We supply camera systems to sewer inspection contractors and build the cable reel, the control desk and the van fit-out ourselves. We need the pipe inspection crawler robot that goes on the end of our cable. It drives through fouled, partly flooded drains, shows the operator the wall and every joint, and backs out again. One person in gloves lowers it down a manhole on a rope, and knows the pipe's bore beforehand. A crawler stuck underground costs a dig, so it must stand being hauled back by its cable. Our own workshop services it.

The maker is a medium-sized precision engineering firm. It has its own machine shop, sheet metal work, printing and electronics assembly, and regular suppliers of castings, mouldings, rubber, gears, extrusions, forgings and surface treatment.

| Need | Target or limit |
|---|---|
| Volume | 200 a year |
| Pipe bore | 300 to 650 mm, camera within 20 mm of the centreline |
| Size when packed down, rope fixing included | 600 x 240 x 240 mm |
| Mass | 11 kg at most |
| Speed | at least 15 m/min in any of these bores |
| Slope | 30 degrees |
| Ground clearance | 35 mm on a flat floor |
| Forward view | square to the wall all the way round, with no unwinding; 2 megapixels |
| Rear view | enough to back out by |
| Supply | 48 V, 160 W continuous, 10 A fuse at the reel; one power pair and one data pair |
| Cable plug | M30 x 1.5 coupling nut, 22 mm insert |
| Cable pull | 490 N |
| Hanging load on the rope | 100 N |
| Sealing | IP68, depth to be declared by the maker |
| Works cost | 4,500 euros at most |

The designer's answer:

**Standing in a round pipe**

The bore range sets the layout. I start with a 150 mm wheel and a body 70 mm high centred on the axles, which leaves 75 - 35 = 40 mm under it. The tyres span 212 mm. Their tread tapers from 75 mm radius at 85 mm from the mid plane to 59 mm at 105 mm. In a 300 bore both ends of that taper touch within half a millimetre of each other, and the axles lie 48 mm below the pipe's centre. In a 650 bore they lie 239 mm below it. The camera therefore has to rise by about 190 mm, and still pack into 240 mm of height.

A telescopic mast has sliding guides that fill with grit. A single arm tips the head as it rises, so the roll axis no longer runs along the pipe. I choose a parallelogram: 195 mm links from 0 to 68 degrees lift the head by 195 x sin 68 = 181 mm and keep it level. The camera axis goes from 63.5 to 244 mm above the axles, which is 15 mm above centre in the small pipe and 6 mm in the large one. Folded, the head lies in a trough in the front deck with its lamps ahead of the nose.

A motor could set the lift from the desk, but the bore is known before the crawler goes down. The cost limit decides it: the lift is set by hand. Two stays run from the front lower pivots to a slider on the rear links, and two thumb screws clamp it. Head and links put about 3.7 N m on the lift when level. The slider moves 41 mm per radian there, so it must hold 3.7 / 0.041 = 90 N. An M4 screw turned with 0.5 N m clamps with 0.5 / (0.2 x 0.004) = 625 N. Two of them at a friction of 0.15 hold 188 N.

That is friction alone, and if both screws slackened the head would come down on the fingers under it. So a third thumb screw goes through one of ten holes in a rear link into the slider and locks it. The holes lie 7.2 mm apart. From one to the next the head rises by 31 mm at most, so with the play in the holes the camera stays within 17 mm of the centreline. With both clamps slack, the 0.5 mm of play lets the head drop 0.5 x 195 / 41 = 2.4 mm. The lock screw has 7.5 mm of thread in the slider, over ten turns, before it lets go. While the lift is being set, it sits in a thread of its own in the slider's bridge.

**Four driven wheels from two motors**

At 11 kg, a 30 degree slope pulls back with 11 x 9.81 x 0.5 = 54 N, or 4.0 N m over all the wheels. The rest is for cable drag. Four hub motors mean four gear heads, four drivers and four sealed cables, and the cost limit rules them out. One motor a side is enough, but it cannot lie across: two motors 92 mm long do not fit end to end in a 102 mm body. They lie lengthwise, side by side, and each turns its rear axle through a bought 20:40 bevel pair.

Each motor gives 2.9 N m at 111 rpm after its 27:1 head. That makes about 5.6 N m and 55 rpm at the axle, so 11.2 N m for the crawler. On the 59 mm end of the taper, 55 rpm is 20 m/min.

The front axle is 232 mm ahead. A chain would need a tensioner inside a sealed chamber. I use a spur train of module 1: 37 teeth on the axles and five idlers of 39, so 38 + 4 x 39 + 38 = 232 mm. If only the front wheel grips at the 11 N m peak, the tooth force is 11 / 0.0185 = 595 N. An idler's bearing takes twice that, 1.19 kN, against a static rating of 1.46 kN. The gears are hardened 42CrMo4, 6.5 mm wide, and run in grease behind the flank covers. The stub axles are 15 mm stainless, each in two 6802 bearings behind a double-lip seal.

**A head that never unwinds**

Endless roll needs a slip ring, so the fork turns on a hollow spindle with a twelve-way capsule behind it. The roll motor gives 0.17 x 82 / 18 = 0.77 N m before losses. Fork and pod weigh about 0.95 kg, and even 20 mm off the axis that is 0.19 N m. The pod tilts 95 degrees either way, driven with 0.12 x 60 / 18 = 0.4 N m before losses. Its rear edges are chamfered by 1 mm. Left sharp, they would pass the round corners of the fork's root with only about 0.1 mm to spare, and the pod's side play between its bearings can use that up; the chamfer leaves about 0.4 mm. Both drives end in a slip clutch, set to 1.5 and 0.75 N m, so a knock on the head turns it and spares the small brass gears. Four 7 W lamps stand round the fork and two 3 W lamps beside the camera. A small rear camera with two more looks out of the back of the rear box.

**Keeping water out**

Covers close on 1.5 mm O-rings in grooves 1.15 mm deep, squeezed 23 per cent. Axles and spindle have lip seals, and the tilt journals have X-rings, which hold pressure either way. Hull and head are charged to 0.3 bar, and a sensor in each reports a leak before water gets in, down to the 3 m of water that 0.3 bar balances.

**Making 200 a year**

A die for a 300 mm hull costs tens of thousands; every 20,000 euros adds 100 euros to each hull of the first year, and the bearing seats and seal faces still have to be milled. Sand castings risk porosity in a pressurised wall. So the hull and the head are milled from 6061-T6 and anodised. Bosses, caps and rims are turned. The links are laser-cut 304 sheet 2.5 mm thick; the rear ones are bent into angles, and their pin slots are milled and their lock holes drilled after bending because they lie close to the bend. One side cover serves both flanks and one face plate both cameras. The tyres are natural rubber, vulcanised onto their rims. Motors, bevels, bearings, seals, slip ring, cameras and converter are bought.

**Power and leads**

The 48 V comes in at the tail and a 400 W quarter brick turns it into 24 V. The peak is 12.9 A at 24 V. With the converter at 94 per cent that draws 6.9 A at 48 V, and 9.1 A if the tether drops it to the converter's lowest 36 V, so the 10 A fuse holds. When the crawler is hauled back the wheels generate, and a chopper burns that off in a resistor on the bay's ceiling. One 6.5 mm cable runs from the rear box under the slider to the head, long enough for the top of the lift. Inside, the leads plug into the boards.

**Building and mending it**

Gear trains go in first, then flank covers and axle bosses. The motors go in from below on one dowelled bracket. A separate plate carries the pinions in their bearings and comes off to bare the motor screws. Power board, drive board and looms follow, and the belly plate closes the bay. The lift base, links, finished head, handle and wheels come last. In service a wheel comes off with one M6 bolt, and the power and drive boards are behind the belly plate's 14 screws.

**Check against the brief**

- Bore: met, 15 and 6 mm off centre at the two ends and at most 17 mm between them.
- Packed size: met. With the handle laid back it is 529 x 212 x 217 mm. Laid forward, it makes the crawler 594 mm long, which leaves little.
- Mass: to be weighed. The budget is 9.8 kg, but my sum by groups comes nearer 10.7 kg, only 0.3 kg under the limit. Any excess has to come off the hull and flank covers.
- Speed: met, 20 m/min at worst.
- Slope: met in torque, 11.2 against 4.0 N m. Grip is to be tested: 30 degrees needs a friction of 0.58 before any cable drag, and slime may not give it; the tyres then need another compound or tread.
- Clearance: met, 40 mm.
- Views: met, endless roll and 95 degrees of tilt, with a 2 megapixel camera and a rear one.
- Supply: motors 100 W, lamps 40 W and the rest about 9 W leave 11 W for all losses, which is tight. With lamp drivers at 90 per cent and the converter at 94, the draw would be (149 + 4) / 0.94 = 163 W with everything at full power, 3 W over the limit. So the drive board's software, still to be written, must trim the motor current to hold 160 W, which costs a little pull. To be tested.
- Cable plug: met in thread and bore, M30 x 1.5 and 22 mm. The brief gives no keyway or pin layout, so the connector's 3 mm key and seven pins must be checked against your plug before release.
- Cable pull: met. The connector's thinnest ring, 112 mm2 behind its thread, sees 490 / 112 = 4.4 MPa, and its M24 thread in the hull sees about 2 MPa of shear. Both are under a twentieth of yield.
- Hanging load: met. The 6 mm handle sees at most 50 x 48 / 21.2 = 113 MPa at its apex; at 10.7 kg this becomes 119 MPa, and 304 yields at about 205. The two M3 screws under each of its brackets hold about 110 N apiece, tipping included; an A2 M3 yields only past 1 kN.
- Gloves: to be tried. The thumb screws are 16 mm across and must reach 0.5 N m in wet gloves, or give way to socket screws and a key: the clamp and lock screws stand only 17.5 mm apart, which leaves no room for larger knobs.
- IP68: to be tested, and the depth declared from that test. The lip seals will set it.
- Works cost: not costed. Every piece has to be priced at 200 a year before release. The hand-set lift, two motors, shared pieces and absence of casting dies serve it.

I see three weak spots, and the first stays open. The lock screw has to be moved by hand. Left in its parking thread, where the model shows it, it leaves the raised lift to friction alone, even at its top stop, and the head can still come down on the fingers under it. Before release the slider needs a spring plunger that drops into the lock holes by itself. Until then the instructions must have the screw put through the link before anyone lets go of the head, and a spare goes in the box in case it is dropped. The idler bearings have only a fifth in hand at peak torque. The blind threads in the bay's ceiling leave about 1 mm of metal under the trough, so their drill depth must be watched.

design.py (build123d, millimetres) builds the pieces and their assembly, and ends with product, the parts list, where each made piece names the folder of its shop programs. Its other words: bodies: what moves as one, the first standing still; joins: how the copies of a body hold; joints: a tree, each at 0 in the pose drawn; stops: copies that meet at the end of a range; loops: pins that close a linkage; couples: gears, screws, belts and cables; rolls: how it runs on the floor; cables: drawn only; order: each copy with the way it comes from, and how far; show: about six seconds of the product at work; along: threaded on before the wire is fixed; bends: pressed aside as the other moves; yearly: how many are made in a year; spec: the ratings, loads, sizes and flows of such a product; drives: what moves each axis; tools: tool points with their payload. Part 1 of 4:

FILE: design.py
"""Tethered four-wheel pipe inspection crawler with a hand-set lift and a roll-and-tilt camera."""

import math
from functools import cache

from build123d import *


# ---------------------------------------------------------------- sizes
LIFT, BAIL_ANGLE, TILT = 62.6, 133.2, 5
REAR_SPOKE, FRONT_SPOKES = 62, (46, 13)

# Chassis: x from the rear axle, z from the axles' height
WHEELBASE, TYRE_R = 232, 75
TAIL_X, FRONT_X, NOSE_X = -34, 266, 256
BODY_Y, BODY_Z, CORNER = 51, 35, 10
RAIL_Y, TROUGH_X, TROUGH_Z = 43, 126, 27
BELLY_Z, BELLY_T, BELLY_X = -28, 3, (-31, 253.5)
BAY_X, BAY_Y, BAY_R, BAY_Z = (-23, 245), 34, 8.5, 18.8
MOTOR_BAY_X, MOTOR_BAY_Z = 110, 28
HATCH_X, HATCH_Y = (68, 96), 15  # the looms go down here, well ahead of the bevels
LOOM_WAY_X, LOOM_WAY_Y, LOOM_WAY_Z = 150, 13, 24.5  # a channel in the ceiling passes the deck loom's 14-way plug over the motors
NOSE_CHAMFER, NOSE_R = 1.5, 6.5
DRAIN_W, DRAIN_DEPTH = 12, 2.5  # notch in the trough under the folded head's test plug
CHAMBER_Y, CHAMBER_END, CHAMBER_Z, CHAMBER_R = 42, 21, 24, 20
MIDDLE_X = WHEELBASE / 2
AXLES = [(0, 0), (WHEELBASE, 0)]
COVER_T, SCREW_PITCH, SCREW_ROW = 7, 58, 31
COVER_Y = BODY_Y + COVER_T
COVER_SCREWS = [(MIDDLE_X + k * SCREW_PITCH, s * SCREW_ROW) for k in (-1.5, -0.5, 0.5, 1.5) for s in (1, -1)]
COVER_SCREWS += [(MIDDLE_X + k * 140, s * 27) for k in (-1, 1) for s in (1, -1)]
COVER_DOWELS = [(MIDDLE_X - SCREW_PITCH, SCREW_ROW), (MIDDLE_X + SCREW_PITCH, -SCREW_ROW)]
BELLY_SCREWS = [(x, s * 39.3) for x in range(-24, 247, 54) for s in (1, -1)] + [(BAY_X[0] - 5.2, 0), (BAY_X[1] + 5.2, 0)]
COVER_SEAT, CHEEK_SEAT = 3.5, 3  # counterbores of the button heads
CORD, GROOVE_W, GROOVE_DEPTH = 1.5, 2, 1.15  # face O-rings, squeezed 23 %
CONNECTOR_Z, CONNECTOR_LENGTH, CONNECTOR_D = 5.5, 79, 30

# Wheel drive: distances along an axle count from the crawler's mid plane
MODULE, AXLE_TEETH, IDLER_TEETH = 1, 37, 39
TRAIN = [AXLE_TEETH, *[IDLER_TEETH] * 5, AXLE_TEETH]
TRAIN_X = [sum(MODULE * (a + b) / 2 for a, b in zip(TRAIN[:k], TRAIN[1:])) for k in range(len(TRAIN))]
IDLERS = [(x, 0) for x in TRAIN_X[1:-1]]
GEAR_Y, GEAR_W, IDLER_LIP = 42.5, 6.5, 0.7
GREASE_PLUG, PIN_RECESS = (WHEELBASE - 30, 0), (14, 1)
AXLE_D, AXLE_HEX, PIN_D = 15, 12, 8
# An idler's bearing takes twice the tooth force: 1.19 kN at the 11 N m peak, against a static rating of 1.46 kN
AXLE_BEARING, IDLER_BEARING = (AXLE_D, 24, 5), (12, 24, 6)  # 6802 and 6901
AXLE_KEY, KEY_W = (40, 52), 5  # DIN 6885 A 5 x 5 x 12
AXLE_SEAT, IDLER_SEAT = AXLE_BEARING[1] - 0.01, IDLER_BEARING[1] - 0.01  # M7
END_FLOAT = 0.2  # of a shaft between its two bearings
LEAD_IN = 0.5  # at the mouth of a seat
BEVEL_TEETH, BEVEL_SEAT, BEVEL_Y = (40, 20), 12, (16, 33.5)
MOTOR_Y, MOTOR_D, MOTOR_LENGTH, MOTOR_PCD = 17, 32, 92, 26
PINION_PLATE_X, BRACKET_X, MOTOR_X, MOTOR_FLANGE = 22, 28.5, 41, 8  # the pinions' bearings lie in a plate on one face of the bracket, the motors stand on the other
PINION_PLATE_SCREWS, PINION_PLATE_DOWELS = [(-24, 23.5), (24, 23.5), (0, -12)], [(s * 30, 16) for s in (1, -1)]
BRACKET_FOOT = (63, 16, 9)  # two feet along the ceiling take the bevels' moment
BRACKET_SCREWS = [(x, s * MOTOR_Y) for x in (MOTOR_X - 4, BRACKET_FOOT[0] - 5) for s in (1, -1)]
BRACKET_DOWELS = [(MOTOR_X + 7, s * MOTOR_Y) for s in (1, -1)]
BEVEL_SET_Z, PINION_SET_Z, KEY_WAY_W = 2.5, 31.5, 8
DUCT_X, DUCT_Z, DUCT_D = -2, 18.5, 16  # carries the tether's leads over the bevels, and passes their plug
BOSS_D, BOSS_T, BOSS_SPIGOT, BOSS_PCD, BOSS_TURN = 42, 4, 27, 34, (55, 35)
WHEEL_IN, WHEEL_OUT, HUB_IN, HUB_SEAT = 73, 106, 87, 98.8
RIM_R_OUT, RIM_R_IN, RIM_BORE_R, HUB_R = 48.5, 61.5, 39.5, 13.6
SPOKES, SPOKE_W, SPOKE_SLOT, SPOKE_Y = 5, 15, (14.8, 38.5, 9), 101.5
LUGS, LUG_GAP, LUG_DEPTH, TREAD_W, SHOULDER_R = 30, 6.2, 3.5, 12, 58.5

# Electrics in the chassis
CONVERTER_AT, CONVERTER_SIZE, CONVERTER_HOLES = (191.5, 0), (37, 58, 13), [(a * 13.1, b * 23.6) for a in (1, -1) for b in (1, -1)]  # DOSA quarter brick on its thermal foil
POWER_BOARD_T, POWER_BOARD_POST = 2, (48.5, 10.5)  # the board lies on the converter's pins; places count from the converter's middle, as seen from below
RESISTOR_AT, RESISTOR_SIZE, RESISTOR_HOLE = (40, 1), (16, 21, 5), 5.5  # the brake resistor, TO-247, is screwed to the ceiling
BOARD_AT, BOARD_SIZE, BOARD_HOLES = (183, 0), (82, 62), [(a * 37, b * 27) for a in (1, -1) for b in (1, -1)]
BOARD_T, BOARD_POST = 1.6, 20
BRIDGES, BRIDGE_T = [(-20, s * 19.5) for s in (1, -1)], 3.5  # the wheel drivers, on the board's ceiling side
GAP_PAD, SINK_W, SINK_Y = (12, 17, 2), 16, 9  # each driver sheds its heat through a pad into a boss of the chassis
SINK_Z = BAY_Z - BOARD_POST + BRIDGE_T + GAP_PAD[2]
MODEM_AT, MODEM_SIZE, DECK_BOARD_AT, DECK_BOARD_SIZE = (0, 0), (28, 60), (26, 0), (20, 62)
DECK_HOLES, DECK_POST = [(0, 27), (0, -27)], 6
DECK_POSTS = [(x + a, y + b) for x, y in (MODEM_AT, DECK_BOARD_AT) for a, b in DECK_HOLES]

# Lift base
BOX_X, BOX_Y, BOX_Z = (-25, 53.5), 36.5, 83
TOE_X, TOE_Y, TOE_Z, TOE_STEP, TOE_CHAMFER = 111, 33.5, 55, 75, 0.8
FLANGE_X, FLANGE_Y, FLANGE_T = 122.5, 54, 4.5
BASE_SCREWS = [(x, s * 47) for x in (13, 71) for s in (1, -1)] + [(116.5, 0)]
BOX_ROOM, TOE_ROOM = (-16, 40, 32, 80), (104, 22, 52)
BOX_GLAND, BOX_VALVE, GLAND_THREAD, HEAD_CABLE_D = (-4, 73.5), (16, 74), 5, 6.5
REAR_CAMERA_Z = 61
ENCODER_SIZE = (25, 50, 7)  # the rear camera's video encoder lies against the box's back wall, and sheds its heat into the roof
ENCODER_AT = (BOX_ROOM[0] + ENCODER_SIZE[0] / 2, 0)
VALVE_THREAD, VALVE_PITCH = 8, 1

# Lift
PIVOT_REAR, PIVOT_FRONT = (45, 78), (91, 48.5)
LINK, LINK_W, LINK_T, LINK_Y = 195, 14, 2.5, 37
CRANK = (16, 15)
STAY, STAY_Y, LIFT_TOP = 118, 34, 68  # 180 of height
PIVOT_D, PIVOT_LENGTH, BUSH_D, END_PLAY = 6, 6.3, 8, 0.05
SLOT_DROP, SLOT_PLAY = 1, 0.6
ANGLE_SPAN, ANGLE_R, ANGLE_Y = (31, 175), 3, 17
ANGLE_TOP = LINK_W / 2 + ANGLE_R + LINK_T
THUMB_Y, THUMB_BACK = 22, 8
LOCK_Y, LOCK_BACK, LOCK_STEPS = 29, 24, 9  # a third thumb screw locks the slider to a rear link, in one of ten holes
LOCK_PARK = (-LOCK_BACK, 8)  # where that screw sits while the lift is being set
SLIDER_X = (-29, 5)  # its long tail keeps it from cocking on the flanges

# Bail
BAIL_AT, BAIL_D, BAIL_Y, BAIL_LEG, BAIL_APEX, BAIL_END, BAIL_BEND = (173, 45.5), 6, 48, 278, 308, 22.5, 10
LUG_Y, LUG_SIZE, LUG_PITCH, LUG_EYE_R = 34, (39, 8, 3.5), 31, 7

# Head: x from the front upper pivot, z from the roll axis
AXIS_RISE, HEAD_Y = 15, 33.5
HEAD_PIVOTS = [(PIVOT_REAR[0] - PIVOT_FRONT[0], PIVOT_REAR[1] - PIVOT_FRONT[1] - AXIS_RISE), (0, -AXIS_RISE)]
BACK_X, NOTCH_X, NOTCH_Z, PLATE_X, FACE_X = -53, -41, -11, (-24, -18.4), 10.5
GASKET_T, GASKET_GAP = 0.5, 0.4
BACK_SIDE, BACK_HUMP, BACK_FOOT = (24, -25), (28, 39.5, 8), (23.5, -35)
FRONT_SIDE, FRONT_HUMP = 31, (25, 41, 4)
LAMP_AT, LAMP_R, LAMP_BACK, LAMP_WEB = (26.5, 44.5), 15.5, -7.5, 49
LAMPS = [(a * LAMP_AT[0], b * LAMP_AT[1]) for b in (1, -1) for a in (-1, 1)]
LAMP_LEDGE, LAMP_FLOOR = 1.8, -2
REFLECTOR_H = 3  # it stands clear of the glass, which lies on its O-ring alone
LAMP_THREAD, CAP_THREAD, CAP_PITCH, CAP_SEAL = 24, 21, 1, 23.2
LAMP_CHAMFER, LAMP_SWEEP = 3, (-48, 150)
LAMP_WAY = ((LAMP_FLOOR, 21.5, 39.5), (-13, 11, 32))  # wire way from a lamp to the gear room
LAMP_WAY_D, LAMP_SPOT_D, LAMP_SPOT_DEPTH = 2.5, 4, 2.5  # its drill starts on a spot face that lies square to it
HEAD_SCREWS = [(s * 20.5, 31) for s in (1, -1)] + [(s * 27.5, -19) for s in (1, -1)]
HEAD_DOWELS = [(s * 28, 3) for s in (1, -1)]
HEAD_GLAND, PLUG_X, PLUG_Y, BACK_CHAMFER = (-8, -23.5), -33, -19, 1
HEAD_VALVE = (11, HEAD_GLAND[1])  # the head is a room of its own, and is charged through this valve beside the gland
REST_PADS = [(-36.5, s * 8) for s in (1, -1)]  # the folded head lands on these
FINE_MODULE, PINION_TEETH, ROLL_TEETH, TILT_IDLER_TEETH, TILT_TEETH = 0.5, 18, 82, 54, 60
ROLL_MOTOR_Z = FINE_MODULE * (PINION_TEETH + ROLL_TEETH) / 2
ROLL_MOTOR_X, ROLL_GEAR_X = -21, (-13.2, -9.2)
ROLL_MOTOR_SCREWS = [(s * 5.5, ROLL_MOTOR_Z) for s in (1, -1)]
SLIP_RING_SCREWS = [(s * 15, 0) for s in (1, -1)]
HEAD_BOARD_HOLES, HEAD_BOARD_POST = [(-17.5, 11), (17.5, 11), (17.5, -25)], 4
PLATE_WAYS = [(a * 11, b * 28) for b in (1, -1) for a in (-1, 1)]
ROLL_MAGNET_R = 15.5
# Roll clutch: the gear is free on the spindle, and a disc spring set to 0.7 kN squeezes it against the front bearing; it slips at 1.5 N m
ROLL_SPRING, ROLL_SPRING_X = (18.3, 35.5, 0.9), (-13.5, -12)  # 2.05 high when free

# Fork and pod
COLLAR_X, COLLAR_D, FORK_X, ROOT_X = 16, 48, (19, 120), 55
FORK_Z, FORK_TIP_R, FORK_CHAMFER, CHEEK_Y, CHEEK_T, GAP_CHAMFER = 27.5, 10, 3, (23.5, 32), 6, 0.6
CROWN_Z, CROWN_R, CROWN_BLEND = 31, 65, 10  # the root is crowned above and below
ROOT_SEAM_X, ROOT_SEAM_DEPTH = 23, 0.3  # the seam across each crown is a groove in one piece
CHEEK_SCREWS = [(x, s * 24) for x in (26.5, 69.5, 110) for s in (1, -1)]
CHEEK_ROOM, CHEEK_FLOOR, CHEEK_POCKET = (30, 107, 17, 8), 30.5, 4.2
TILT_X = 89.5
TILT_IDLER_X = TILT_X - FINE_MODULE * (TILT_TEETH + TILT_IDLER_TEETH) / 2
TILT_MOTOR_X = TILT_IDLER_X - FINE_MODULE * (TILT_IDLER_TEETH + PINION_TEETH) / 2
TILT_MOTOR_Y, TILT_PLATE, TILT_PLATE_SCREW = 24, (14, 29, 2), 11.5
TILT_PLATE_DOWELS, TILT_PILOT = [(s * 4, s * 10) for s in (1, -1)], 4  # these set the pinion's mesh
TILT_DOWEL_FIT, TILT_SLOT_TRAVEL = 2.02, 0.8  # the plate takes one dowel in a hole, and the other in a slot that points at that hole
TILT_MOTOR_LENGTH, ROOT_FLOOR = 24, -6  # the root is hollow from the left to this y, for the motor's tail and the wires
TRUNNION_D, TRUNNION_PILOT, TRUNNION_THREAD, TRUNNION_PITCH, TRUNNION_HEX = 10, 9, 8, 0.75, 5
TRUNNION_BEARING, TRUNNION_SHOULDER = (TRUNNION_D, 15, 3), 18.5  # 6700
# Tilt seals: an X-ring runs on each ground journal and holds pressure either way, squeezed 10 % in a groove that a washer closes; an O-ring, squeezed 20 %, seals each pilot in the pod
X_RING, X_RING_GROOVE, X_RING_Y = 1.78, 13.2, (24.5, 26.5)
PILOT_RING, PILOT_GROOVE, PILOT_GROOVE_Y = 1, 7.4, (20, 21.4)
# Tilt clutch: the gear is free on its trunnion, and a disc spring set to 220 N squeezes it against a friction washer; it slips at 0.75 N m
TILT_GEAR_Y, TILT_FRICTION = (32, 35.5), (12, 20, 0.5)
TILT_SPRING, TILT_SPRING_Y, TILT_NUT_PITCH = (10.2, 20, 0.5), (33, 33.8), 0.5  # the spring is 1.15 high when free
TILT_MAGNET, TILT_MAGNET_Y = (TRUNNION_D, 20, 2.5), 31.3
FORK_BOARD, FORK_BOARD_HOLES, FORK_BOARD_GAP = (-37.5, -10.5, 15.5), [(-14, 12), (-26, -12)], 0.3  # from the tilt axis
SPINDLE_PCD, ROLL_BEARING = 29, (17, 26, 5)  # 6803
ROLL_SEAT, TILT_SEAT = ROLL_BEARING[1] - 0.01, TRUNNION_BEARING[1] - 0.01  # M7
POD_Y, POD_Z, POD_LOBE, POD_BACK_R, POD_SEAM, POD_FACE = 23, 23.5, (20, 11), 32, 6, 29.5
POD_CHAMFER = 1  # on the rear edges, which pass the round corners of the fork's root
POD_ROOM, POD_WELL, POD_SCREW_Z = 19.5, (22, 33, 24), 25
CAMERA_RELIEF = (36, 23, 2.5)  # the camera board stands on four corner lands, and the lamps' cores pass round its edges
LED_Z, FACE_T = 20, 2
LED_FLOOR, LED_WAY_Z, LED_WAY_D = 6.3, 17.5, 2.5  # each small lamp's notch lies over its wire way
FACE_SCREWS = [(a * 6.8, b * 12) for a in (1, -1) for b in (1, -1)]
CAMERA_HOLES = [(a * 14, b * 14) for a in (1, -1) for b in (1, -1)]

PITCH = {1.6: 0.35, 2: 0.4, 2.5: 0.45, 3: 0.5, 4: 0.7, 5: 0.8, 6: 1, 8: 1.25}
CLEAR = {1.6: 1.8, 2: 2.4, 3: 3.4, 4: 4.5, 6: 6.6}


# ---------------------------------------------------------------- features that repeat
def sin(a):
    return math.sin(math.radians(a))


def cos(a):
    return math.cos(math.radians(a))


def polar(r, a, about=(0, 0)):
    return (about[0] + r * cos(a), about[1] + r * sin(a))


def ring(pcd, count, start, about=(0, 0)):
    return [polar(pcd / 2, start + 360 * k / count, about) for k in range(count)]


def shifted(points, by):
    return [(x + by[0], y + by[1]) for x, y in points]


def both(half):
    """An outline from its right half."""
    return [*half, *[(-p[0], *p[1:]) for p in reversed(half)]]


def front(x):
    """A plane across the crawler that looks forward; its axes are y and z."""
    return Plane.YZ.offset(x)


def back(x):
    """The same, looking back; its axes are -y and z."""
    return Plane((x, 0, 0), (0, -1, 0), (-1, 0, 0))


def right(y):
    """A plane that looks to the right; its axes are x and z."""
    return Plane.XZ.offset(y)


def left(y):
    """The right plane turned over about x; its axes are x and -z."""
    return Plane((0, y, 0), (1, 0, 0), (0, 1, 0))


def top(z):
    return Plane.XY.offset(z)


def under(z):
    """A plane that looks down; its axes are x and -y."""
    return Plane((0, 0, z), (1, 0, 0), (0, 0, -1))


def outline(points):
    """A face through corners (x, y) or (x, y, radius)."""
    with BuildSketch() as s:
        with BuildLine():
            Polyline(*[p[:2] for p in points], close=True)
        make_face()
        for x, y, r in (p for p in points if len(p) > 2):
            fillet(s.vertices().sort_by_distance((x, y, 0))[0], r)
    face = s.sketch.face()
    return face if face.normal_at().Z > 0 else -face


def mirrored(half):
    """A face from the half of its outline that lies above x."""
    return outline([*half, *[(p[0], -p[1], *p[2:]) for p in reversed(half)]])


def oblong(x0, x1, half, r):
    return outline([(x0, -half, r), (x1, -half, r), (x1, half, r), (x0, half, r)])


def clipped(x0, x1, half, c):
    return outline([(x0 + c, -half), (x1 - c, -half), (x1, c - half), (x1, half - c), (x1 - c, half), (x0 + c, half), (x0, half - c), (x0, c - half)])


def pad(plane, face, height):
    extrude(plane * face, height, dir=plane.z_dir)


def pocket(plane, face, depth):
    extrude(plane * face, depth, dir=-plane.z_dir, mode=Mode.SUBTRACT)


def trim(plane, face):
    extrude(plane * face, 400, both=True, mode=Mode.INTERSECT)


def turned(profile):
    """A solid about z from a half section of (r, z)."""
    with BuildPart() as p:
        revolve(Plane.XZ * outline(profile), Axis.Z)
    return p.part


def rod(*steps):
    """The half section of stacked diameters (d, z0, z1)."""
    return [(0, steps[0][1]), *[(d / 2, z) for d, z0, z1 in steps for z in (z0, z1)], (0, steps[-1][2])]


def sleeve(bore, d, z0, z1):
    return [(bore / 2, z0), (d / 2, z0), (d / 2, z1), (bore / 2, z1)]


def point(d):
    """Length of a 140 degree drill's point."""
    return d / 2 * math.tan(math.radians(20))


@cache
def hole(*steps, tip=False):
    """A stepped hole of (d, depth) below its mouth."""
    depths = [0, *[z for _, z in steps]]
    profile = [(d / 2, -z) for k, (d, _) in enumerate(steps) for z in depths[k:k + 2]]
    return turned([(0, 0), *profile, (0, -depths[-1] - tip * point(steps[-1][0]))])


def tapped(d, depth):
    """A blind thread over its tap drill."""
    return hole((d, depth), (d - PITCH[d], depth + 1.6 * PITCH[d]), tip=True)


def reamed(d, depth):
    return hole((d, depth), (d - 0.2, depth + 0.6), tip=True)


def plain(d, depth):
    return hole((d, depth))


def lead_in(d):
    return turned([(0, 0), (d / 2 + LEAD_IN, 0), (d / 2, -LEAD_IN), (0, -LEAD_IN)])


@cache
def countersunk(d, depth, threaded=False):
    """For ISO 10642 heads."""
    r, head = (d if threaded else CLEAR[d]) / 2, 1.12 * d
    return turned([(0, 0), (head, 0), (r, r - head), (r, -depth), (0, -depth)])


def drill(plane, points, cutter):
    add([plane.location * Pos(*p) * cutter for p in points], mode=Mode.SUBTRACT)


def band(x0, x1, half, r, width):
    """A band along a rounded rectangle."""
    w = width / 2
    return (oblong(x0 - w, x1 + w, half + w, r + w) - oblong(x0 + w, x1 - w, half - w, r - w)).face()


def bevel_rim(part, axis, at, size):
    """Chamfers the outer edge of the flat face that lies at that height."""
    face = part.faces().filter_by(GeomType.PLANE).filter_by(axis).filter_by_position(axis, at - 0.01, at + 0.01).sort_by(SortBy.AREA)[-1]
    chamfer(face.outer_wire().edges(), size)


def run_out(size):
    """The cone that a chamfer mill leaves where it stops; its axis stands 0.5 off the edge."""
    return turned([(0, 0), (size + 0.5, 0), (0, -size - 0.5)])


def flank(module, teeth, count=3):
    """(radius, half angle) up one involute flank of 20 degrees, thinned for backlash."""
    pitch = module * teeth / 2
    base, root, tip = pitch * cos(20), pitch - 1.25 * module, pitch + module
    involute = lambda r: math.degrees(math.tan(a := math.acos(min(base / r, 1))) - a)
    half = math.degrees((math.pi / 2 - 0.08) * module / 2 / pitch) + involute(pitch)
    return [(r, half - involute(r)) for r in (root + (tip - root) * k / (count - 1) for k in range(count))]


def gear_face(module, teeth):
    """Spur teeth; one points along x."""
    side, step = flank(module, teeth), 360 / teeth
    (root, foot), (tip, land) = side[0], side[-1]
    edges = []
    for a in (k * step for k in range(teeth)):
        edges += [Edge.make_three_point_arc(*[polar(r, a - h) for r, h in side]), Edge.make_line(polar(tip, a - land), polar(tip, a + land)),
                  Edge.make_three_point_arc(*[polar(r, a + h) for r, h in side[::-1]]), Edge.make_line(polar(root, a + foot), polar(root, a + step - foot))]
    return Face(Wire(edges))


def tip_r(module, teeth):
    return module * (teeth / 2 + 1)


def cut_teeth(module, teeth, z0, z1):
    pocket(top(z1), (Face(Wire.make_circle(tip_r(module, teeth) + 1)) - gear_face(module, teeth)).face(), z1 - z0)


def slot_face(x0, x1, width, y=0):
    with BuildSketch() as s:
        with Locations(((x0 + x1) / 2, y)):
            SlotOverall(x1 - x0, width)
    return s.sketch.face()


def block(x0, x1, y0, y1):
    return outline([(x0, y0), (x1, y0), (x1, y1), (x0, y1)])


def keyway(width, to):
    return block(-width / 2, width / 2, -to, 0)


def hexagon(flats):
    return outline(ring(flats / cos(30), 6, 0))


# ---------------------------------------------------------------- chassis
CHAMBER_SEAL = (-CHAMBER_END - 3, WHEELBASE + CHAMBER_END + 3, CHAMBER_Z + 3, CHAMBER_R + 3)
BELLY_SEAL = (BAY_X[0] - 2, BAY_X[1] + 2, BAY_Y + 2, BAY_R + 2)
BASE_SEAL = (BOX_ROOM[0] - 4, TOE_ROOM[0] + 4, BOX_ROOM[2] + 4, 10)
CHEEK_SEAL = (CHEEK_ROOM[0] - 2.5, CHEEK_ROOM[1] + 2.5, CHEEK_ROOM[2] + 2.5, CHEEK_ROOM[3] + 2.5)
BOSS_SCREWS = [p for at, turn in zip(AXLES, BOSS_TURN) for p in ring(BOSS_PCD, 4, turn, at)]
LUG_SCREWS = [(BAIL_AT[0] + a * LUG_PITCH / 2, b * LUG_Y) for b in (-1, 1) for a in (-1, 1)]
DRAIN_X, NOSE_EDGE_Y = PIVOT_FRONT[0] + LINK + PLUG_X, RAIL_Y - 4.5
CEILING_THREADS = shifted(BOARD_HOLES, BOARD_AT) + shifted([*CONVERTER_HOLES, POWER_BOARD_POST, RESISTOR_AT], CONVERTER_AT)


def make_chassis():
    pad_x0, pad_x1, pad_y = BAIL_AT[0] - 20, BAIL_AT[0] + 20, LUG_Y - LUG_SIZE[1] / 2
    trough = [(TROUGH_X, RAIL_Y, 4), (pad_x0, RAIL_Y, 4), (pad_x0, pad_y, 4), (pad_x1, pad_y, 4), (pad_x1, RAIL_Y, 4), (FRONT_X, RAIL_Y)]
    nose = [(NOSE_X, RAIL_Y, NOSE_R), (FRONT_X, BODY_Y - 1), (FRONT_X + 1, BODY_Y - 1)]  # the corner is round
    sink_x0, sink_x1 = (BOARD_AT[0] + BRIDGES[0][0] + s * SINK_W / 2 for s in (-1, 1))
    bay = [(BAY_X[0], BAY_Y, BAY_R), (sink_x0, BAY_Y, BAY_R), (sink_x0, SINK_Y, 2), (sink_x1, SINK_Y, 2), (sink_x1, BAY_Y, BAY_R), (BAY_X[1], BAY_Y, BAY_R)]
    edge, reach = NOSE_X + 0.5, NOSE_CHAMFER + 0.5
    with BuildPart() as p:
        pad(right(-BODY_Y), clipped(TAIL_X, FRONT_X, BODY_Z, CORNER), 2 * BODY_Y)
        pocket(top(BODY_Z), mirrored(trough), BODY_Z - TROUGH_Z)
        pocket(top(BODY_Z), mirrored(nose), 2 * BODY_Z)
        pocket(right(NOSE_EDGE_Y), outline([(edge - reach, TROUGH_Z), (edge, TROUGH_Z - reach), (edge, TROUGH_Z)]), 2 * NOSE_EDGE_Y)
        drill(top(TROUGH_Z), [(edge, s * NOSE_EDGE_Y) for s in (1, -1)], run_out(NOSE_CHAMFER))
        pocket(top(TROUGH_Z), slot_face(DRAIN_X - DRAIN_W / 2, FRONT_X, DRAIN_W, PLUG_Y), DRAIN_DEPTH)
        pocket(under(-BODY_Z), block(TAIL_X, FRONT_X, -RAIL_Y, RAIL_Y), BODY_Z + BELLY_Z)
        # motor and electronics bay, open to the belly
        pocket(under(BELLY_Z), oblong(*BAY_X, BAY_Y, BAY_R), SINK_Z - BELLY_Z)
        pocket(under(BELLY_Z), mirrored(bay), BAY_Z - BELLY_Z)
        pocket(under(BELLY_Z), oblong(BAY_X[0], MOTOR_BAY_X, BAY_Y, BAY_R), MOTOR_BAY_Z - BELLY_Z)
        pocket(under(BELLY_Z), oblong(HATCH_X[0], LOOM_WAY_X, LOOM_WAY_Y, BAY_R), LOOM_WAY_Z - BELLY_Z)
        pocket(top(BODY_Z), oblong(*HATCH_X, HATCH_Y, 7), BODY_Z)
        drill(under(BELLY_Z), BELLY_SCREWS, tapped(3, 6))
        drill(under(BAY_Z), CEILING_THREADS, tapped(3, 5.8))
        drill(top(BODY_Z), BASE_SCREWS, tapped(4, 6.7))
        drill(top(BODY_Z), LUG_SCREWS, tapped(3, 7.5))
        drill(top(BODY_Z), BRACKET_SCREWS, plain(CLEAR[4], 8))
        drill(top(BODY_Z), BRACKET_DOWELS, plain(4, 8))
        drill(top(BODY_Z), DECK_POSTS, plain(3, 8))
        drill(back(TAIL_X), [(0, CONNECTOR_Z)], plain(24, 12))  # M24 x 1.5
        for side in (right, left):
            # gear chamber
            pocket(side(BODY_Y), oblong(-CHAMBER_END, WHEELBASE + CHAMBER_END, CHAMBER_Z, CHAMBER_R), BODY_Y - CHAMBER_Y)
            drill(side(CHAMBER_Y), AXLES, hole((AXLE_SEAT, CHAMBER_Y - AXLE_KEY[0] + AXLE_BEARING[2]), (20.5, 11)))
            drill(side(CHAMBER_Y), IDLERS, plain(PIN_D, 9))
            drill(side(BODY_Y), COVER_SCREWS, tapped(3, 5.3))
            drill(side(BODY_Y), COVER_DOWELS, reamed(3, 4.5))
    return p.part


def make_side_cover():
    """One piece serves both flanks; z = 0 is its inner face."""
    with BuildPart() as p:
        pad(top(0), clipped(TAIL_X, FRONT_X, BODY_Z, CORNER), COVER_T)
        bevel_rim(p, Axis.Z, COVER_T, 0.8)
        pocket(under(0), band(*CHAMBER_SEAL, GROOVE_W), GROOVE_DEPTH)
        pocket(under(0), oblong(CHAMBER_END + 4, TRAIN_X[-2] - 10, CHAMBER_Z - 0.5, 8), 3.5)
        drill(under(0), IDLERS[-1:], plain(*PIN_RECESS))
        drill(top(COVER_T), AXLES, hole((BOSS_SPIGOT + 2.6, 0.8), (BOSS_SPIGOT, COVER_T)))
        drill(top(COVER_T), BOSS_SCREWS, tapped(3, 4.8))
        drill(top(COVER_T), COVER_SCREWS, hole((7, COVER_SEAT), (CLEAR[3], COVER_T)))
        drill(top(COVER_T), [GREASE_PLUG], countersunk(4, COVER_T, threaded=True))
        drill(under(0), [(x, -y) for x, y in COVER_DOWELS], reamed(3.03, 4))
    return p.part


def make_belly_plate():
    with BuildPart() as p:
        pad(top(0), oblong(*BELLY_X, RAIL_Y - 0.3, 4), BELLY_T)
        pocket(top(BELLY_T), band(*BELLY_SEAL, GROOVE_W), GROOVE_DEPTH)
        drill(top(BELLY_T), BELLY_SCREWS, plain(CLEAR[3], BELLY_T))
    return p.part


# spigot in the cover, 6802 seat, lip, seat of the 15 x 24 x 7 shaft seal
BOSS_LIP = (1, 2)
BOSS = [(12.3, -6), (13.19, -6), (13.49, -5.7), (13.49, 0), (BOSS_D / 2, 0), (BOSS_D / 2, BOSS_T - 0.8), (BOSS_D / 2 - 0.8, BOSS_T), (13.5, BOSS_T),
        (13.5, 8.9), (13.2, 9.2), (12.3, 9.2), (12, 8.9), (12, BOSS_LIP[1]), (10.25, BOSS_LIP[1]), (10.25, BOSS_LIP[0]), (AXLE_SEAT / 2, BOSS_LIP[0]), (AXLE_SEAT / 2, -5.7)]


def make_axle_boss():
    with BuildPart() as p:
        add(turned(BOSS))
        drill(top(BOSS_T), ring(BOSS_PCD, 4, 0), plain(CLEAR[3], BOSS_T))
    return p.part


AXLE_END, KEY_FLOOR, AXLE_KEYWAY = HUB_SEAT - 0.5, AXLE_D / 2 - 3, (KEY_W + 0.02, AXLE_D / 2 + 2.3)
AXLE_COLLAR = AXLE_KEY[1] + 2 - END_FLOAT


def axle_profile(stock=0):
    """The journals and the seal's track are ground; stock is what turning leaves on them."""
    r = AXLE_D / 2 + stock
    return [(0, BEVEL_Y[0]), (5.5, BEVEL_Y[0]), (5.99, BEVEL_Y[0] + 0.5), (5.99, BEVEL_Y[1]), (7, BEVEL_Y[1]), (r, BEVEL_Y[1] + 0.5), (r, AXLE_KEY[1]), (8.75, AXLE_KEY[1]), (8.75, AXLE_COLLAR),
            (r, AXLE_COLLAR), (r, HUB_IN - 0.4), (7.1, HUB_IN), (6.8, HUB_IN), (6.8, AXLE_END - 0.8), (6, AXLE_END), (0, AXLE_END)]


def make_axle():
    with BuildPart() as p:
        add(turned(axle_profile()))
        pocket(top(AXLE_END), (block(-9, 9, -9, 9) - hexagon(AXLE_HEX - 0.05)).face(), AXLE_END - HUB_IN)
        pocket(Plane((0, -9, 0), (0, 0, 1), (0, -1, 0)), slot_face(*AXLE_KEY, KEY_W), 9 - KEY_FLOOR)  # DIN 6885 keyway
        pocket(top(BEVEL_Y[1]), block(-7, 7, -7, -5), BEVEL_Y[1] - BEVEL_Y[0])  # flat for the bevel wheel
        drill(top(AXLE_END), [(0, 0)], tapped(6, 14))
    return p.part


def gear_blank(module, teeth, z0, z1):
    return [(tip_r(module, teeth), z0), (tip_r(module, teeth), z1)]


def axle_gear_profile(bore=AXLE_D + 0.02):
    r, hub, (z0, z1) = bore / 2, 11.5, AXLE_KEY
    return [(r + 0.3, z0), (8.9, z0), (8.9, z0 + 0.3), (hub, z0 + 0.3), (hub, GEAR_Y), *gear_blank(MODULE, AXLE_TEETH, GEAR_Y, GEAR_Y + GEAR_W), (hub, GEAR_Y + GEAR_W), (hub, z1),
            (r + 0.3, z1), (r, z1 - 0.3), (r, z0 + 0.3)]


def make_axle_gear():
    with BuildPart() as p:
        add(turned(axle_gear_profile()))
        cut_teeth(MODULE, AXLE_TEETH, GEAR_Y, GEAR_Y + GEAR_W)
        pocket(top(AXLE_KEY[1]), keyway(*AXLE_KEYWAY), AXLE_KEY[1] - AXLE_KEY[0])
    return p.part


def idler_profile(seat=IDLER_SEAT):
    r = seat / 2
    return [(10.5, 0), *gear_blank(MODULE, IDLER_TEETH, 0, GEAR_W), (r + 0.3, GEAR_W), (r, GEAR_W - 0.3), (r, IDLER_LIP), (10.5, IDLER_LIP)]


def make_idler():
    with BuildPart() as p:
        add(turned(idler_profile()))
        cut_teeth(MODULE, IDLER_TEETH, 0, GEAR_W)
    return p.part


# pressed into the wall up to its collar; 6901 journal, groove for a DIN 6799 clip 8
PIN_COLLAR = GEAR_Y + IDLER_LIP - CHAMBER_Y
PIN_GROOVE = PIN_COLLAR + IDLER_BEARING[2] + 0.1
IDLER_PIN = [(0, -7.5), (3.6, -7.5), (4.015, -6.7), (4.015, 0), (7.3, 0), (7.3, PIN_COLLAR), (6, PIN_COLLAR), (6, PIN_GROOVE), (4, PIN_GROOVE), (4, PIN_GROOVE + 1.1), (6, PIN_GROOVE + 1.1),
             (6, 9.4), (5.7, 9.7), (0, 9.7)]


def make_idler_pin():
    with BuildPart() as p:
        add(turned(IDLER_PIN))
    return p.part


MOTOR_AXES = [(s * MOTOR_Y, 0) for s in (-1, 1)]
MOTOR_SCREWS = [q for at in MOTOR_AXES for q in ring(MOTOR_PCD, 4, 45, at)]
BRACKET_BOTTOM, MOTOR_PILOT, SCREW_RECESS, BEARING_STEP = -17, 20, 12.3, 22


def bracket_outline():
    y = BAY_Y - 0.2
    return outline(both([(y, BRACKET_BOTTOM, 5), (y, MOTOR_BAY_Z)]))


def make_motor_bracket():
    """The motors' pilots are bored in one set-up with the holes for the pinion plate's dowels."""
    (toe, width, height), thick = BRACKET_FOOT, MOTOR_X - BRACKET_X
    with BuildPart() as p:
        pad(front(BRACKET_X), bracket_outline(), thick)
        for at, _ in MOTOR_AXES:
            pad(front(MOTOR_X), block(at - width / 2, at + width / 2, MOTOR_BAY_Z - height, MOTOR_BAY_Z), toe - MOTOR_X)
            pocket(back(BRACKET_X), oblong(at - SCREW_RECESS, at + SCREW_RECESS, SCREW_RECESS, 3.1), thick - MOTOR_FLANGE)  # for the motor's screws
            pocket(back(BRACKET_X), block(at - KEY_WAY_W / 2, at + KEY_WAY_W / 2, BRACKET_BOTTOM, 0), 2 * (PINION_SET_Z - BRACKET_X))  # to the pinion's set screw
        drill(back(BRACKET_X), MOTOR_AXES, plain(MOTOR_PILOT, thick))
        drill(back(BRACKET_X), MOTOR_SCREWS, plain(CLEAR[3], thick))
        drill(back(BRACKET_X), [(0, DUCT_Z)], plain(DUCT_D, thick))
        drill(back(BRACKET_X), PINION_PLATE_SCREWS, tapped(4, 8.7))
        drill(back(BRACKET_X), PINION_PLATE_DOWELS, reamed(2.98, 6))
        drill(top(MOTOR_BAY_Z), BRACKET_SCREWS[:2], tapped(4, 10.2))
        drill(top(MOTOR_BAY_Z), BRACKET_SCREWS[2:], plain(4, height))
        drill(top(MOTOR_BAY_Z), BRACKET_DOWELS, plain(4.02, height))
    return p.part


def make_pinion_plate():
    """Holds each pinion's 6802 in an unbroken seat. It comes off its dowels with bearings and pinions, and so bares the motors' screws."""
    thick = BRACKET_X - PINION_PLATE_X
    with BuildPart() as p:
        pad(front(PINION_PLATE_X), bracket_outline(), thick)
        drill(back(PINION_PLATE_X), MOTOR_AXES, lead_in(AXLE_SEAT))
        drill(back(PINION_PLATE_X), MOTOR_AXES, hole((AXLE_SEAT, AXLE_BEARING[2]), (BEARING_STEP, thick)))
        drill(back(PINION_PLATE_X), [(0, DUCT_Z)], plain(DUCT_D + 0.2, thick))
        drill(back(PINION_PLATE_X), PINION_PLATE_SCREWS, plain(CLEAR[4], thick))
        drill(back(PINION_PLATE_X), PINION_PLATE_DOWELS, plain(3.02, thick))
    return p.part


# M24 x 1.5 into the chassis, collar, barrel, M30 x 1.5 for the tether's coupling nut, 22 seat of the insert
INSERT_SEAT, INSERT_D, CONNECTOR_KEY = 64, 22, 3
CONNECTOR = [(9, -10), (11, -10), (12, -9), (12, -2.5), (10.8, -2.5), (10.8, 0), (18, 0), (18, 6), (17, 7), (15, 7), (15, 65), (13.8, 65), (13.8, 67.5), (15, 67.5),
             (15, 74.7), (14, 75.7), (14, CONNECTOR_LENGTH - 0.5), (13.5, CONNECTOR_LENGTH), (11.7, CONNECTOR_LENGTH), (11.2, CONNECTOR_LENGTH - 0.5), (9, CONNECTOR_LENGTH - 0.5)]
CONNECTOR_FLATS, CONNECTOR_SEAL = (27, 27, 42), (14, 16)


def keyed_bore():
    """The 22 bore round the key that lets the tether's plug in one way only."""
    with BuildSketch() as s:
        Circle(INSERT_D / 2)
        add(block(-CONNECTOR_KEY / 2, CONNECTOR_KEY / 2, 0, INSERT_D), mode=Mode.SUBTRACT)
        fillet([v for v in s.vertices() if v.Y > 1], 2.1)
    return s.sketch.face()


def make_tail_connector():
    flats, z0, z1 = CONNECTOR_FLATS
    with BuildPart() as p:
        add(turned(CONNECTOR))
        pocket(top(CONNECTOR_LENGTH), keyed_bore(), CONNECTOR_LENGTH - INSERT_SEAT)
        add(turned(sleeve(2 * CONNECTOR_SEAL[0], 2 * CONNECTOR_SEAL[1], 0, GROOVE_DEPTH)), mode=Mode.SUBTRACT)
        for s in (1, -1):
            pocket(top(z1), block(-10, 10, s * flats / 2, s * CONNECTOR_D), z1 - z0)
    return p.part


# ---------------------------------------------------------------- wheels
RIM_SEAT = [(RIM_R_IN, WHEEL_IN), (RIM_R_IN, WHEEL_IN + 3), (51, WHEEL_IN + 3), (51, HUB_IN), (43, HUB_IN), (43, WHEEL_OUT - 3), (RIM_R_OUT, WHEEL_OUT - 3), (RIM_R_OUT, WHEEL_OUT)]
RIM_DISH = [(36, HUB_IN), (50, WHEEL_IN)]
RIM = [(5.95, HUB_IN), *RIM_DISH, *RIM_SEAT, (RIM_BORE_R + 0.5, WHEEL_OUT), (RIM_BORE_R, WHEEL_OUT - 0.5), (RIM_BORE_R, SPOKE_Y),
       (HUB_R, SPOKE_Y), (HUB_R, 103), (11.8, 103), (11, 102.2), (11, HUB_SEAT), (5.95, HUB_SEAT)]


def rim_window():
    """Between two spokes, about the x axis."""
    half, r = 180 / SPOKES, RIM_BORE_R - 0.2
    apex = SPOKE_W / 2 / sin(half)
    with BuildSketch() as s:
        add(outline([(apex, 0), polar(60, -half, (apex, 0)), polar(60, half, (apex, 0))]))
        Circle(r, mode=Mode.INTERSECT)
        fillet(s.vertices().sort_by(Axis.X)[0], 2.2)
        fillet([v for v in s.vertices() if abs(v.Y) > 10], 4.2)
    return s.sketch.face()


def make_rim():
    with BuildPart() as p:
        add(turned(RIM))
        for k in range(SPOKES):
            pocket(top(WHEEL_OUT), Rot(0, 0, 360 * k / SPOKES) * slot_face(*SPOKE_SLOT), WHEEL_OUT - WHEEL_IN)
            pocket(top(WHEEL_OUT), Rot(0, 0, 360 * (k + 0.5) / SPOKES) * rim_window(), WHEEL_OUT - WHEEL_IN)
        pocket(top(WHEEL_OUT), hexagon(AXLE_HEX), WHEEL_OUT - WHEEL_IN)
    return p.part


def make_tyre():
    """Vulcanised onto its rim."""
    crown = WHEEL_IN + TREAD_W
    floor = TYRE_R - LUG_DEPTH
    groove = outline([(floor, WHEEL_IN - 1), (TYRE_R + 2, WHEEL_IN - 1), (TYRE_R + 2, WHEEL_OUT + 1), (SHOULDER_R - 3, WHEEL_OUT + 1), (SHOULDER_R - 3, WHEEL_OUT - 1), (floor, crown - 1)])
    taper = outline([(50, -2.1), (TYRE_R + 2, -LUG_GAP / 2 - 0.3), (TYRE_R + 2, LUG_GAP / 2 + 0.3), (50, 2.1)])
    with BuildPart() as gap:
        pad(right(-5), groove, 10)
        trim(top(0), taper)
    with BuildPart() as p:
        add(turned([*RIM_SEAT, (SHOULDER_R - 1, WHEEL_OUT), (SHOULDER_R + 0.5, WHEEL_OUT - 1), (TYRE_R, crown), (TYRE_R, WHEEL_IN + 1.5), (TYRE_R - 1.5, WHEEL_IN)]))
        add([Rot(0, 0, 360 * k / LUGS - 1) * gap.part for k in range(LUGS)], mode=Mode.SUBTRACT)
    return p.part


# ---------------------------------------------------------------- lift
def window_seats(plane, depth):
    """Seats for the camera's and the two lamps' windows, with the face plate's threads."""
    drill(plane, [(0, 0)], hole((18, 2.8), (14, depth)))
    drill(plane, [(0, s * LED_Z) for s in (1, -1)], hole((11, 2.8), (8.2, LED_FLOOR)))
    drill(plane.offset(-LED_FLOOR), [(0, s * LED_WAY_Z) for s in (1, -1)], plain(LED_WAY_D, depth - LED_FLOOR))
    drill(plane, FACE_SCREWS, tapped(2, 4.7))


REAR_FACE = Plane((BOX_X[0], 0, REAR_CAMERA_Z), (0, 0, 1), (-1, 0, 0))
TOE_EDGE_X = BOX_X[1] + 4.5


def make_lift_base():
    x0, x1, y, z = BOX_ROOM
    deck = BODY_Z + FLANGE_T
    half = [(BOX_X[0], BOX_Y - 2), (BOX_X[0] + 2, BOX_Y), (TOE_STEP - 1.5, BOX_Y), (TOE_STEP + 1.5, TOE_Y, 4.5), (TOE_X - 2, TOE_Y), (TOE_X, TOE_Y - 2)]
    with BuildPart() as p:
        pad(top(BODY_Z), clipped(BOX_X[0], FLANGE_X, FLANGE_Y, CORNER), FLANGE_T)
        chamfer([e for e in p.edges().group_by(Axis.Z)[-1] if e.center().X > BOX_X[0] + 1], 1)
        pad(top(BODY_Z), mirrored(half), TOE_Z - BODY_Z)
        bevel_rim(p, Axis.Z, TOE_Z, TOE_CHAMFER)
        # the chamfer stops short of the box
        pad(top(BODY_Z), mirrored([*half[:2], (TOE_EDGE_X, BOX_Y)]), TOE_Z - BODY_Z)
        drill(top(TOE_Z), [(TOE_EDGE_X, s * (BOX_Y + 0.5)) for s in (1, -1)], run_out(TOE_CHAMFER))
        pad(top(TOE_Z), clipped(*BOX_X, BOX_Y, 2), BOX_Z - TOE_Z)
        bevel_rim(p, Axis.Z, BOX_Z, 1)
        pocket(under(BODY_Z), oblong(x0, x1, y, 6.5), z - BODY_Z)
        pocket(under(BODY_Z), oblong(0, TOE_ROOM[0], TOE_ROOM[1], 6.5), TOE_ROOM[2] - BODY_Z)
        pocket(under(BODY_Z), band(*BASE_SEAL, GROOVE_W), GROOVE_DEPTH)
        drill(top(deck), BASE_SCREWS, countersunk(4, FLANGE_T))
        for side, s in ((right, 1), (left, -1)):
            drill(side(BOX_Y), [(PIVOT_REAR[0], s * PIVOT_REAR[1])], tapped(4, 8.2))
            drill(side(TOE_Y), [(PIVOT_FRONT[0], s * PIVOT_FRONT[1])], tapped(4, 8.2))
        drill(front(BOX_X[1]), [BOX_GLAND], hole((12, 9), (10.5, 14)))  # M12 x 1.5
        drill(front(BOX_X[1]), [BOX_VALVE], hole((VALVE_THREAD, 9), (VALVE_THREAD - VALVE_PITCH, 14)))
        window_seats(REAR_FACE, 9.5)
    return p.part

def slider_at(lift):
    """How far up the rear link the stay's pin lies."""
    dx, dz = PIVOT_FRONT[0] - PIVOT_REAR[0], PIVOT_FRONT[1] - PIVOT_REAR[1]
    along, across = dx * cos(lift) + dz * sin(lift), dz * cos(lift) - dx * sin(lift) + SLOT_DROP
    return along + math.sqrt(STAY ** 2 - across ** 2)


SLOT = (90.5, slider_at(0))  # its upper end stops the lift when folded
PIN_SLOT = (SLOT[0] - PIVOT_D / 2, SLOT[1] + PIVOT_D / 2, PIVOT_D + SLOT_PLAY, -SLOT_DROP)


def rear_web():
    with BuildSketch() as s:
        add(slot_face(-LINK_W / 2, LINK + LINK_W / 2, LINK_W))
        with Locations((0, 0), (LINK, 0)):
            Circle(BUSH_D / 2, mode=Mode.SUBTRACT)
    return s.sketch.face()


THUMB_SLOT = (slider_at(LIFT_TOP) - THUMB_BACK - 2.05, SLOT[1] - THUMB_BACK + 3, CLEAR[4] + SLOT_PLAY)  # its lower end stops the lift when raised
LOCK_PITCH = (SLOT[1] - slider_at(LIFT_TOP)) / LOCK_STEPS
LOCK_HOLES = [(SLOT[1] - k * LOCK_PITCH - LOCK_BACK, -LOCK_Y) for k in range(LOCK_STEPS + 1)]  # from folded to fully raised


def make_right_rear_link():
    """An angle: x runs from the lower pivot to the upper one."""
    y, z = -LINK_Y - LINK_T, LINK_W / 2
    with BuildPart() as p:
        pad(right(LINK_Y), rear_web(), LINK_T)
        with BuildSketch(front(ANGLE_SPAN[0])):
            with Locations((ANGLE_R - LINK_Y, z)):
                Circle(ANGLE_R + LINK_T)
                Circle(ANGLE_R, mode=Mode.SUBTRACT)
            add(block(y, ANGLE_R - LINK_Y, z, ANGLE_TOP), mode=Mode.INTERSECT)
            add(block(ANGLE_R - LINK_Y, -ANGLE_Y, ANGLE_TOP - LINK_T, ANGLE_TOP))
        extrude(amount=ANGLE_SPAN[1] - ANGLE_SPAN[0])
        pocket(top(ANGLE_TOP), slot_face(*THUMB_SLOT, -THUMB_Y), LINK_T)
        drill(top(ANGLE_TOP), LOCK_HOLES, plain(CLEAR[4], LINK_T))
        pocket(right(LINK_Y + LINK_T), slot_face(*PIN_SLOT), LINK_T)
    return p.part


def make_left_rear_link():
    with BuildPart() as p:
        add(mirror(make_right_rear_link(), Plane.XZ, mode=Mode.PRIVATE))
    return p.part


def make_front_link():
    """Cranked at both ends, to fold down over the bail brackets."""
    w, (run, rise) = LINK_W / 2, CRANK
    slope = math.degrees(math.atan2(rise, run))
    knee = w * math.tan(math.radians(slope / 2))
    half = [polar(w, slope - 90), (run + knee, rise - w, 5), (run - knee, rise + w, 10), polar(w, slope + 90)]
    far = [(LINK - q[0], *q[1:]) for q in half]
    with BuildPart() as p:
        with BuildSketch():
            add(outline([half[0], half[1], far[1], far[0], far[3], far[2], half[2], half[3]]))
            with Locations((0, 0), (LINK, 0)):
                Circle(w)
                Circle(BUSH_D / 2, mode=Mode.SUBTRACT)
        extrude(amount=LINK_T)
    return p.part


def make_stay():
    with BuildPart() as p:
        pad(top(0), slot_face(-LINK_W / 2, STAY + LINK_W / 2, LINK_W), LINK_T)
        drill(top(LINK_T), [(0, 0), (STAY, 0)], plain(BUSH_D, LINK_T))
    return p.part


SLIDER_TOP = ANGLE_TOP - LINK_T + SLOT_DROP


def make_slider():
    """A bridge over the head cable; its origin lies between the two pins."""
    with BuildPart() as p:
        pad(front(SLIDER_X[0]), outline(both([(18, 6, 3.5), (18, -4.5), (HEAD_Y, -4.5), (HEAD_Y, SLIDER_TOP)])), SLIDER_X[1] - SLIDER_X[0])
        drill(top(SLIDER_TOP), [(-THUMB_BACK, s * THUMB_Y) for s in (1, -1)], tapped(4, 9))
        drill(top(SLIDER_TOP), [(-LOCK_BACK, LOCK_Y), (-LOCK_BACK, -LOCK_Y), LOCK_PARK], tapped(4, 9))
        for side in (right, left):
            drill(side(HEAD_Y), [(0, 0)], tapped(4, 8.2))
    return p.part


PIVOT_HEAD, PIVOT_SLOT = PIVOT_LENGTH + 4.3, (1.6, 1.8)
PIVOT_SCREW = [(0, -7), (1.5, -7), (2, -6.5), (2, -1.2), (1.5, -1.2), (1.5, 0), (2.98, 0), (2.98, PIVOT_LENGTH), (5.5, PIVOT_LENGTH), (5.5, PIVOT_HEAD - 0.7), (4.8, PIVOT_HEAD), (0, PIVOT_HEAD)]


def make_pivot_screw():
    with BuildPart() as p:
        add(turned(PIVOT_SCREW))
        pocket(top(PIVOT_HEAD), block(-6, 6, -PIVOT_SLOT[0] / 2, PIVOT_SLOT[0] / 2), PIVOT_SLOT[1])
    return p.part


def bush_profile(flange, d):
    """The flange lies below z = 0; the sleeve is pressed into a link."""
    r, fit = PIVOT_D / 2 + 0.01, BUSH_D / 2 + 0.015
    return [(r, -flange), (d / 2, -flange), (d / 2, 0), (fit, 0), (fit, LINK_T - 0.3), (fit - 0.2, LINK_T), (r, LINK_T)]


SPACER_BUSH, PIVOT_BUSH = bush_profile(LINK_Y - HEAD_Y - END_PLAY, 13), bush_profile(STAY_Y - HEAD_Y - END_PLAY, 10.4)


def make_spacer_bush():
    with BuildPart() as p:
        add(turned(SPACER_BUSH))
    return p.part


PIVOT_SPACER = sleeve(PIVOT_D + 0.1, 9, 0, BOX_Y - TOE_Y)


def make_pivot_spacer():
    """Fills the shoulder of a rear lower pivot screw, whose head is the bail's rest."""
    with BuildPart() as p:
        add(turned(PIVOT_SPACER))
    return p.part


def make_pivot_bush():
    with BuildPart() as p:
        add(turned(PIVOT_BUSH))
    return p.part


BAIL_PATH = [(0, -BAIL_END), (0, -BAIL_Y), (BAIL_LEG, -BAIL_Y), (BAIL_APEX, 0), (BAIL_LEG, BAIL_Y), (0, BAIL_Y), (0, BAIL_END)]
BAIL_THREAD, BAIL_SHOULDER = 5, LUG_Y - 1  # the shoulder bears on a step in the bracket's eye


def make_bail():
    """Both ends are turned down and threaded."""
    with BuildPart() as p:
        with BuildLine():
            FilletPolyline(*BAIL_PATH, radius=BAIL_BEND)
        with BuildSketch(right(BAIL_END)):
            Circle(BAIL_D / 2)
        sweep()
        for side in (right, left):
            drill(side(0), [(0, 0)], turned(sleeve(BAIL_THREAD, BAIL_D + 1, 0, BAIL_SHOULDER)))
    return p.part


def make_bail_bracket():
    length, width, foot = LUG_SIZE
    eye = BAIL_AT[1] - BODY_Z
    with BuildPart() as p:
        with BuildSketch(right(-width / 2)):
            add(outline(both([(length / 2, 0), (length / 2, foot), (LUG_EYE_R, foot, 4.2), (LUG_EYE_R, eye)])))
            with Locations((0, eye)):
                Circle(LUG_EYE_R)
        extrude(amount=width)
        drill(right(width / 2), [(0, eye)], hole((BAIL_D + 0.2, LUG_Y + width / 2 - BAIL_SHOULDER), (BAIL_THREAD + 0.1, width)))
        trim(top(0), slot_face(-length / 2, length / 2, width))
        drill(top(foot), [(s * LUG_PITCH / 2, 0) for s in (1, -1)], plain(CLEAR[3], foot))
    return p.part


# ---------------------------------------------------------------- roll housing
HOUSING_X = (PLATE_X[0] - GASKET_GAP, PLATE_X[1] + GASKET_GAP)


def back_section():
    (up, down), (y, z, r) = BACK_SIDE, BACK_HUMP
    return outline(both([BACK_FOOT, (HEAD_Y, down), (HEAD_Y, up, 1.5), (y, up, 3.2), (y, z, r)]))


def front_section():
    y, z, r = FRONT_HUMP
    upper = [(HEAD_Y, FRONT_SIDE, 2), (y, FRONT_SIDE, 3.2), (y, z, r)]
    return outline(both([*[(a, -b, c) for a, b, c in reversed(upper)], *upper]))


def back_room(floor=-30.5):
    return outline(both([(22, floor, 4.5), (22, 22, 4.5), (14, 27, 4.5), (14, 36, 4.5)]))


def gear_room():
    with BuildSketch() as s:
        Circle(tip_r(FINE_MODULE, ROLL_TEETH) + 2)
        RectangleRounded(30, 72, 4.5)
        fillet([v for v in s.vertices() if abs(abs(v.X) - 15) < 0.01 and abs(v.Y) < 25], 3)
    return s.sketch.face()


def make_motor_housing():
    x = HOUSING_X[0]
    with BuildPart() as p:
        pad(front(BACK_X), back_section(), x - BACK_X)
        bevel_rim(p, Axis.X, BACK_X, BACK_CHAMFER)
        pocket(back(BACK_X), block(-40, 40, -40, NOTCH_Z), NOTCH_X - BACK_X)
        # room for the motor, slip ring and board
        pocket(front(x), back_room(), x - NOTCH_X - 4)
        pocket(front(x), back_room(NOTCH_Z + 3), x - BACK_X - 4.5)
        drill(back(BACK_X), [(0, ROLL_MOTOR_Z)], hole((CAP_SEAL, 0.8), (CAP_THREAD, 5)))
        drill(back(NOTCH_X), [(-HEAD_GLAND[0], HEAD_GLAND[1])], plain(12, 5))  # M12 x 1.5
        drill(back(NOTCH_X), [(-HEAD_VALVE[0], HEAD_VALVE[1])], plain(VALVE_THREAD, 5))
        drill(back(BACK_X), HEAD_SCREWS[:2], hole((6, NOTCH_X - BACK_X), (CLEAR[3], 30)))
        drill(back(NOTCH_X), HEAD_SCREWS[2:], plain(CLEAR[3], 20))
        drill(front(x), HEAD_DOWELS, reamed(3.03, 5.5))
        drill(under(BACK_FOOT[1]), [(PLUG_X, -PLUG_Y)], plain(4, 7))  # test plug, taken out to purge the head with dry gas
        for side, s in ((right, 1), (left, -1)):
            drill(side(HEAD_Y), [(HEAD_PIVOTS[0][0], s * HEAD_PIVOTS[0][1])], tapped(4, 8.2))
    return p.part


def make_middle_plate():
    x0, x1 = PLATE_X
    with BuildPart() as p:
        pad(front(x0), front_section(), x1 - x0)
        drill(front(x1), [(0, 0)], hole((AXLE_SEAT, x1 - x0 - 1), (20.5, x1 - x0)))
        drill(back(x0), [(0, ROLL_MOTOR_Z)], hole((16.2, ROLL_MOTOR_X - x0), (5, x1 - x0)))
        drill(front(x1), ROLL_MOTOR_SCREWS, countersunk(2, x1 - ROLL_MOTOR_X))
        drill(front(x1), HEAD_SCREWS, plain(CLEAR[3], x1 - x0))
        drill(front(x1), HEAD_DOWELS, plain(2.98, x1 - x0))
        drill(front(x1), SLIP_RING_SCREWS + HEAD_BOARD_HOLES, plain(2, x1 - x0))
        drill(front(x1), PLATE_WAYS, plain(5, x1 - x0))
    return p.part


def gasket(face, room, holes):
    with BuildPart() as p:
        pad(front(0), face, GASKET_T)
        pocket(front(GASKET_T), room, GASKET_T)
        for points, d in holes:
            drill(front(GASKET_T), points, plain(d, GASKET_T))
    return p.part


def make_back_gasket():
    return gasket(back_section(), back_room(), [(HEAD_SCREWS + HEAD_DOWELS, CLEAR[3])])


def make_front_gasket():
    return gasket(front_section(), gear_room(), [(HEAD_SCREWS + HEAD_DOWELS, CLEAR[3])])


def lamp_outline():
    with BuildSketch() as s:
        Rectangle(2 * HEAD_Y, 2 * LAMP_AT[1])
        Rectangle(2 * LAMP_AT[0], 2 * LAMP_WEB)
        with Locations(*LAMPS):
            Circle(LAMP_R)
        fillet([v for v in s.vertices() if abs(abs(v.X) - HEAD_Y) < 0.01 or abs(abs(v.Y) - LAMP_WEB) < 0.01], 9)
    return s.sketch.face()
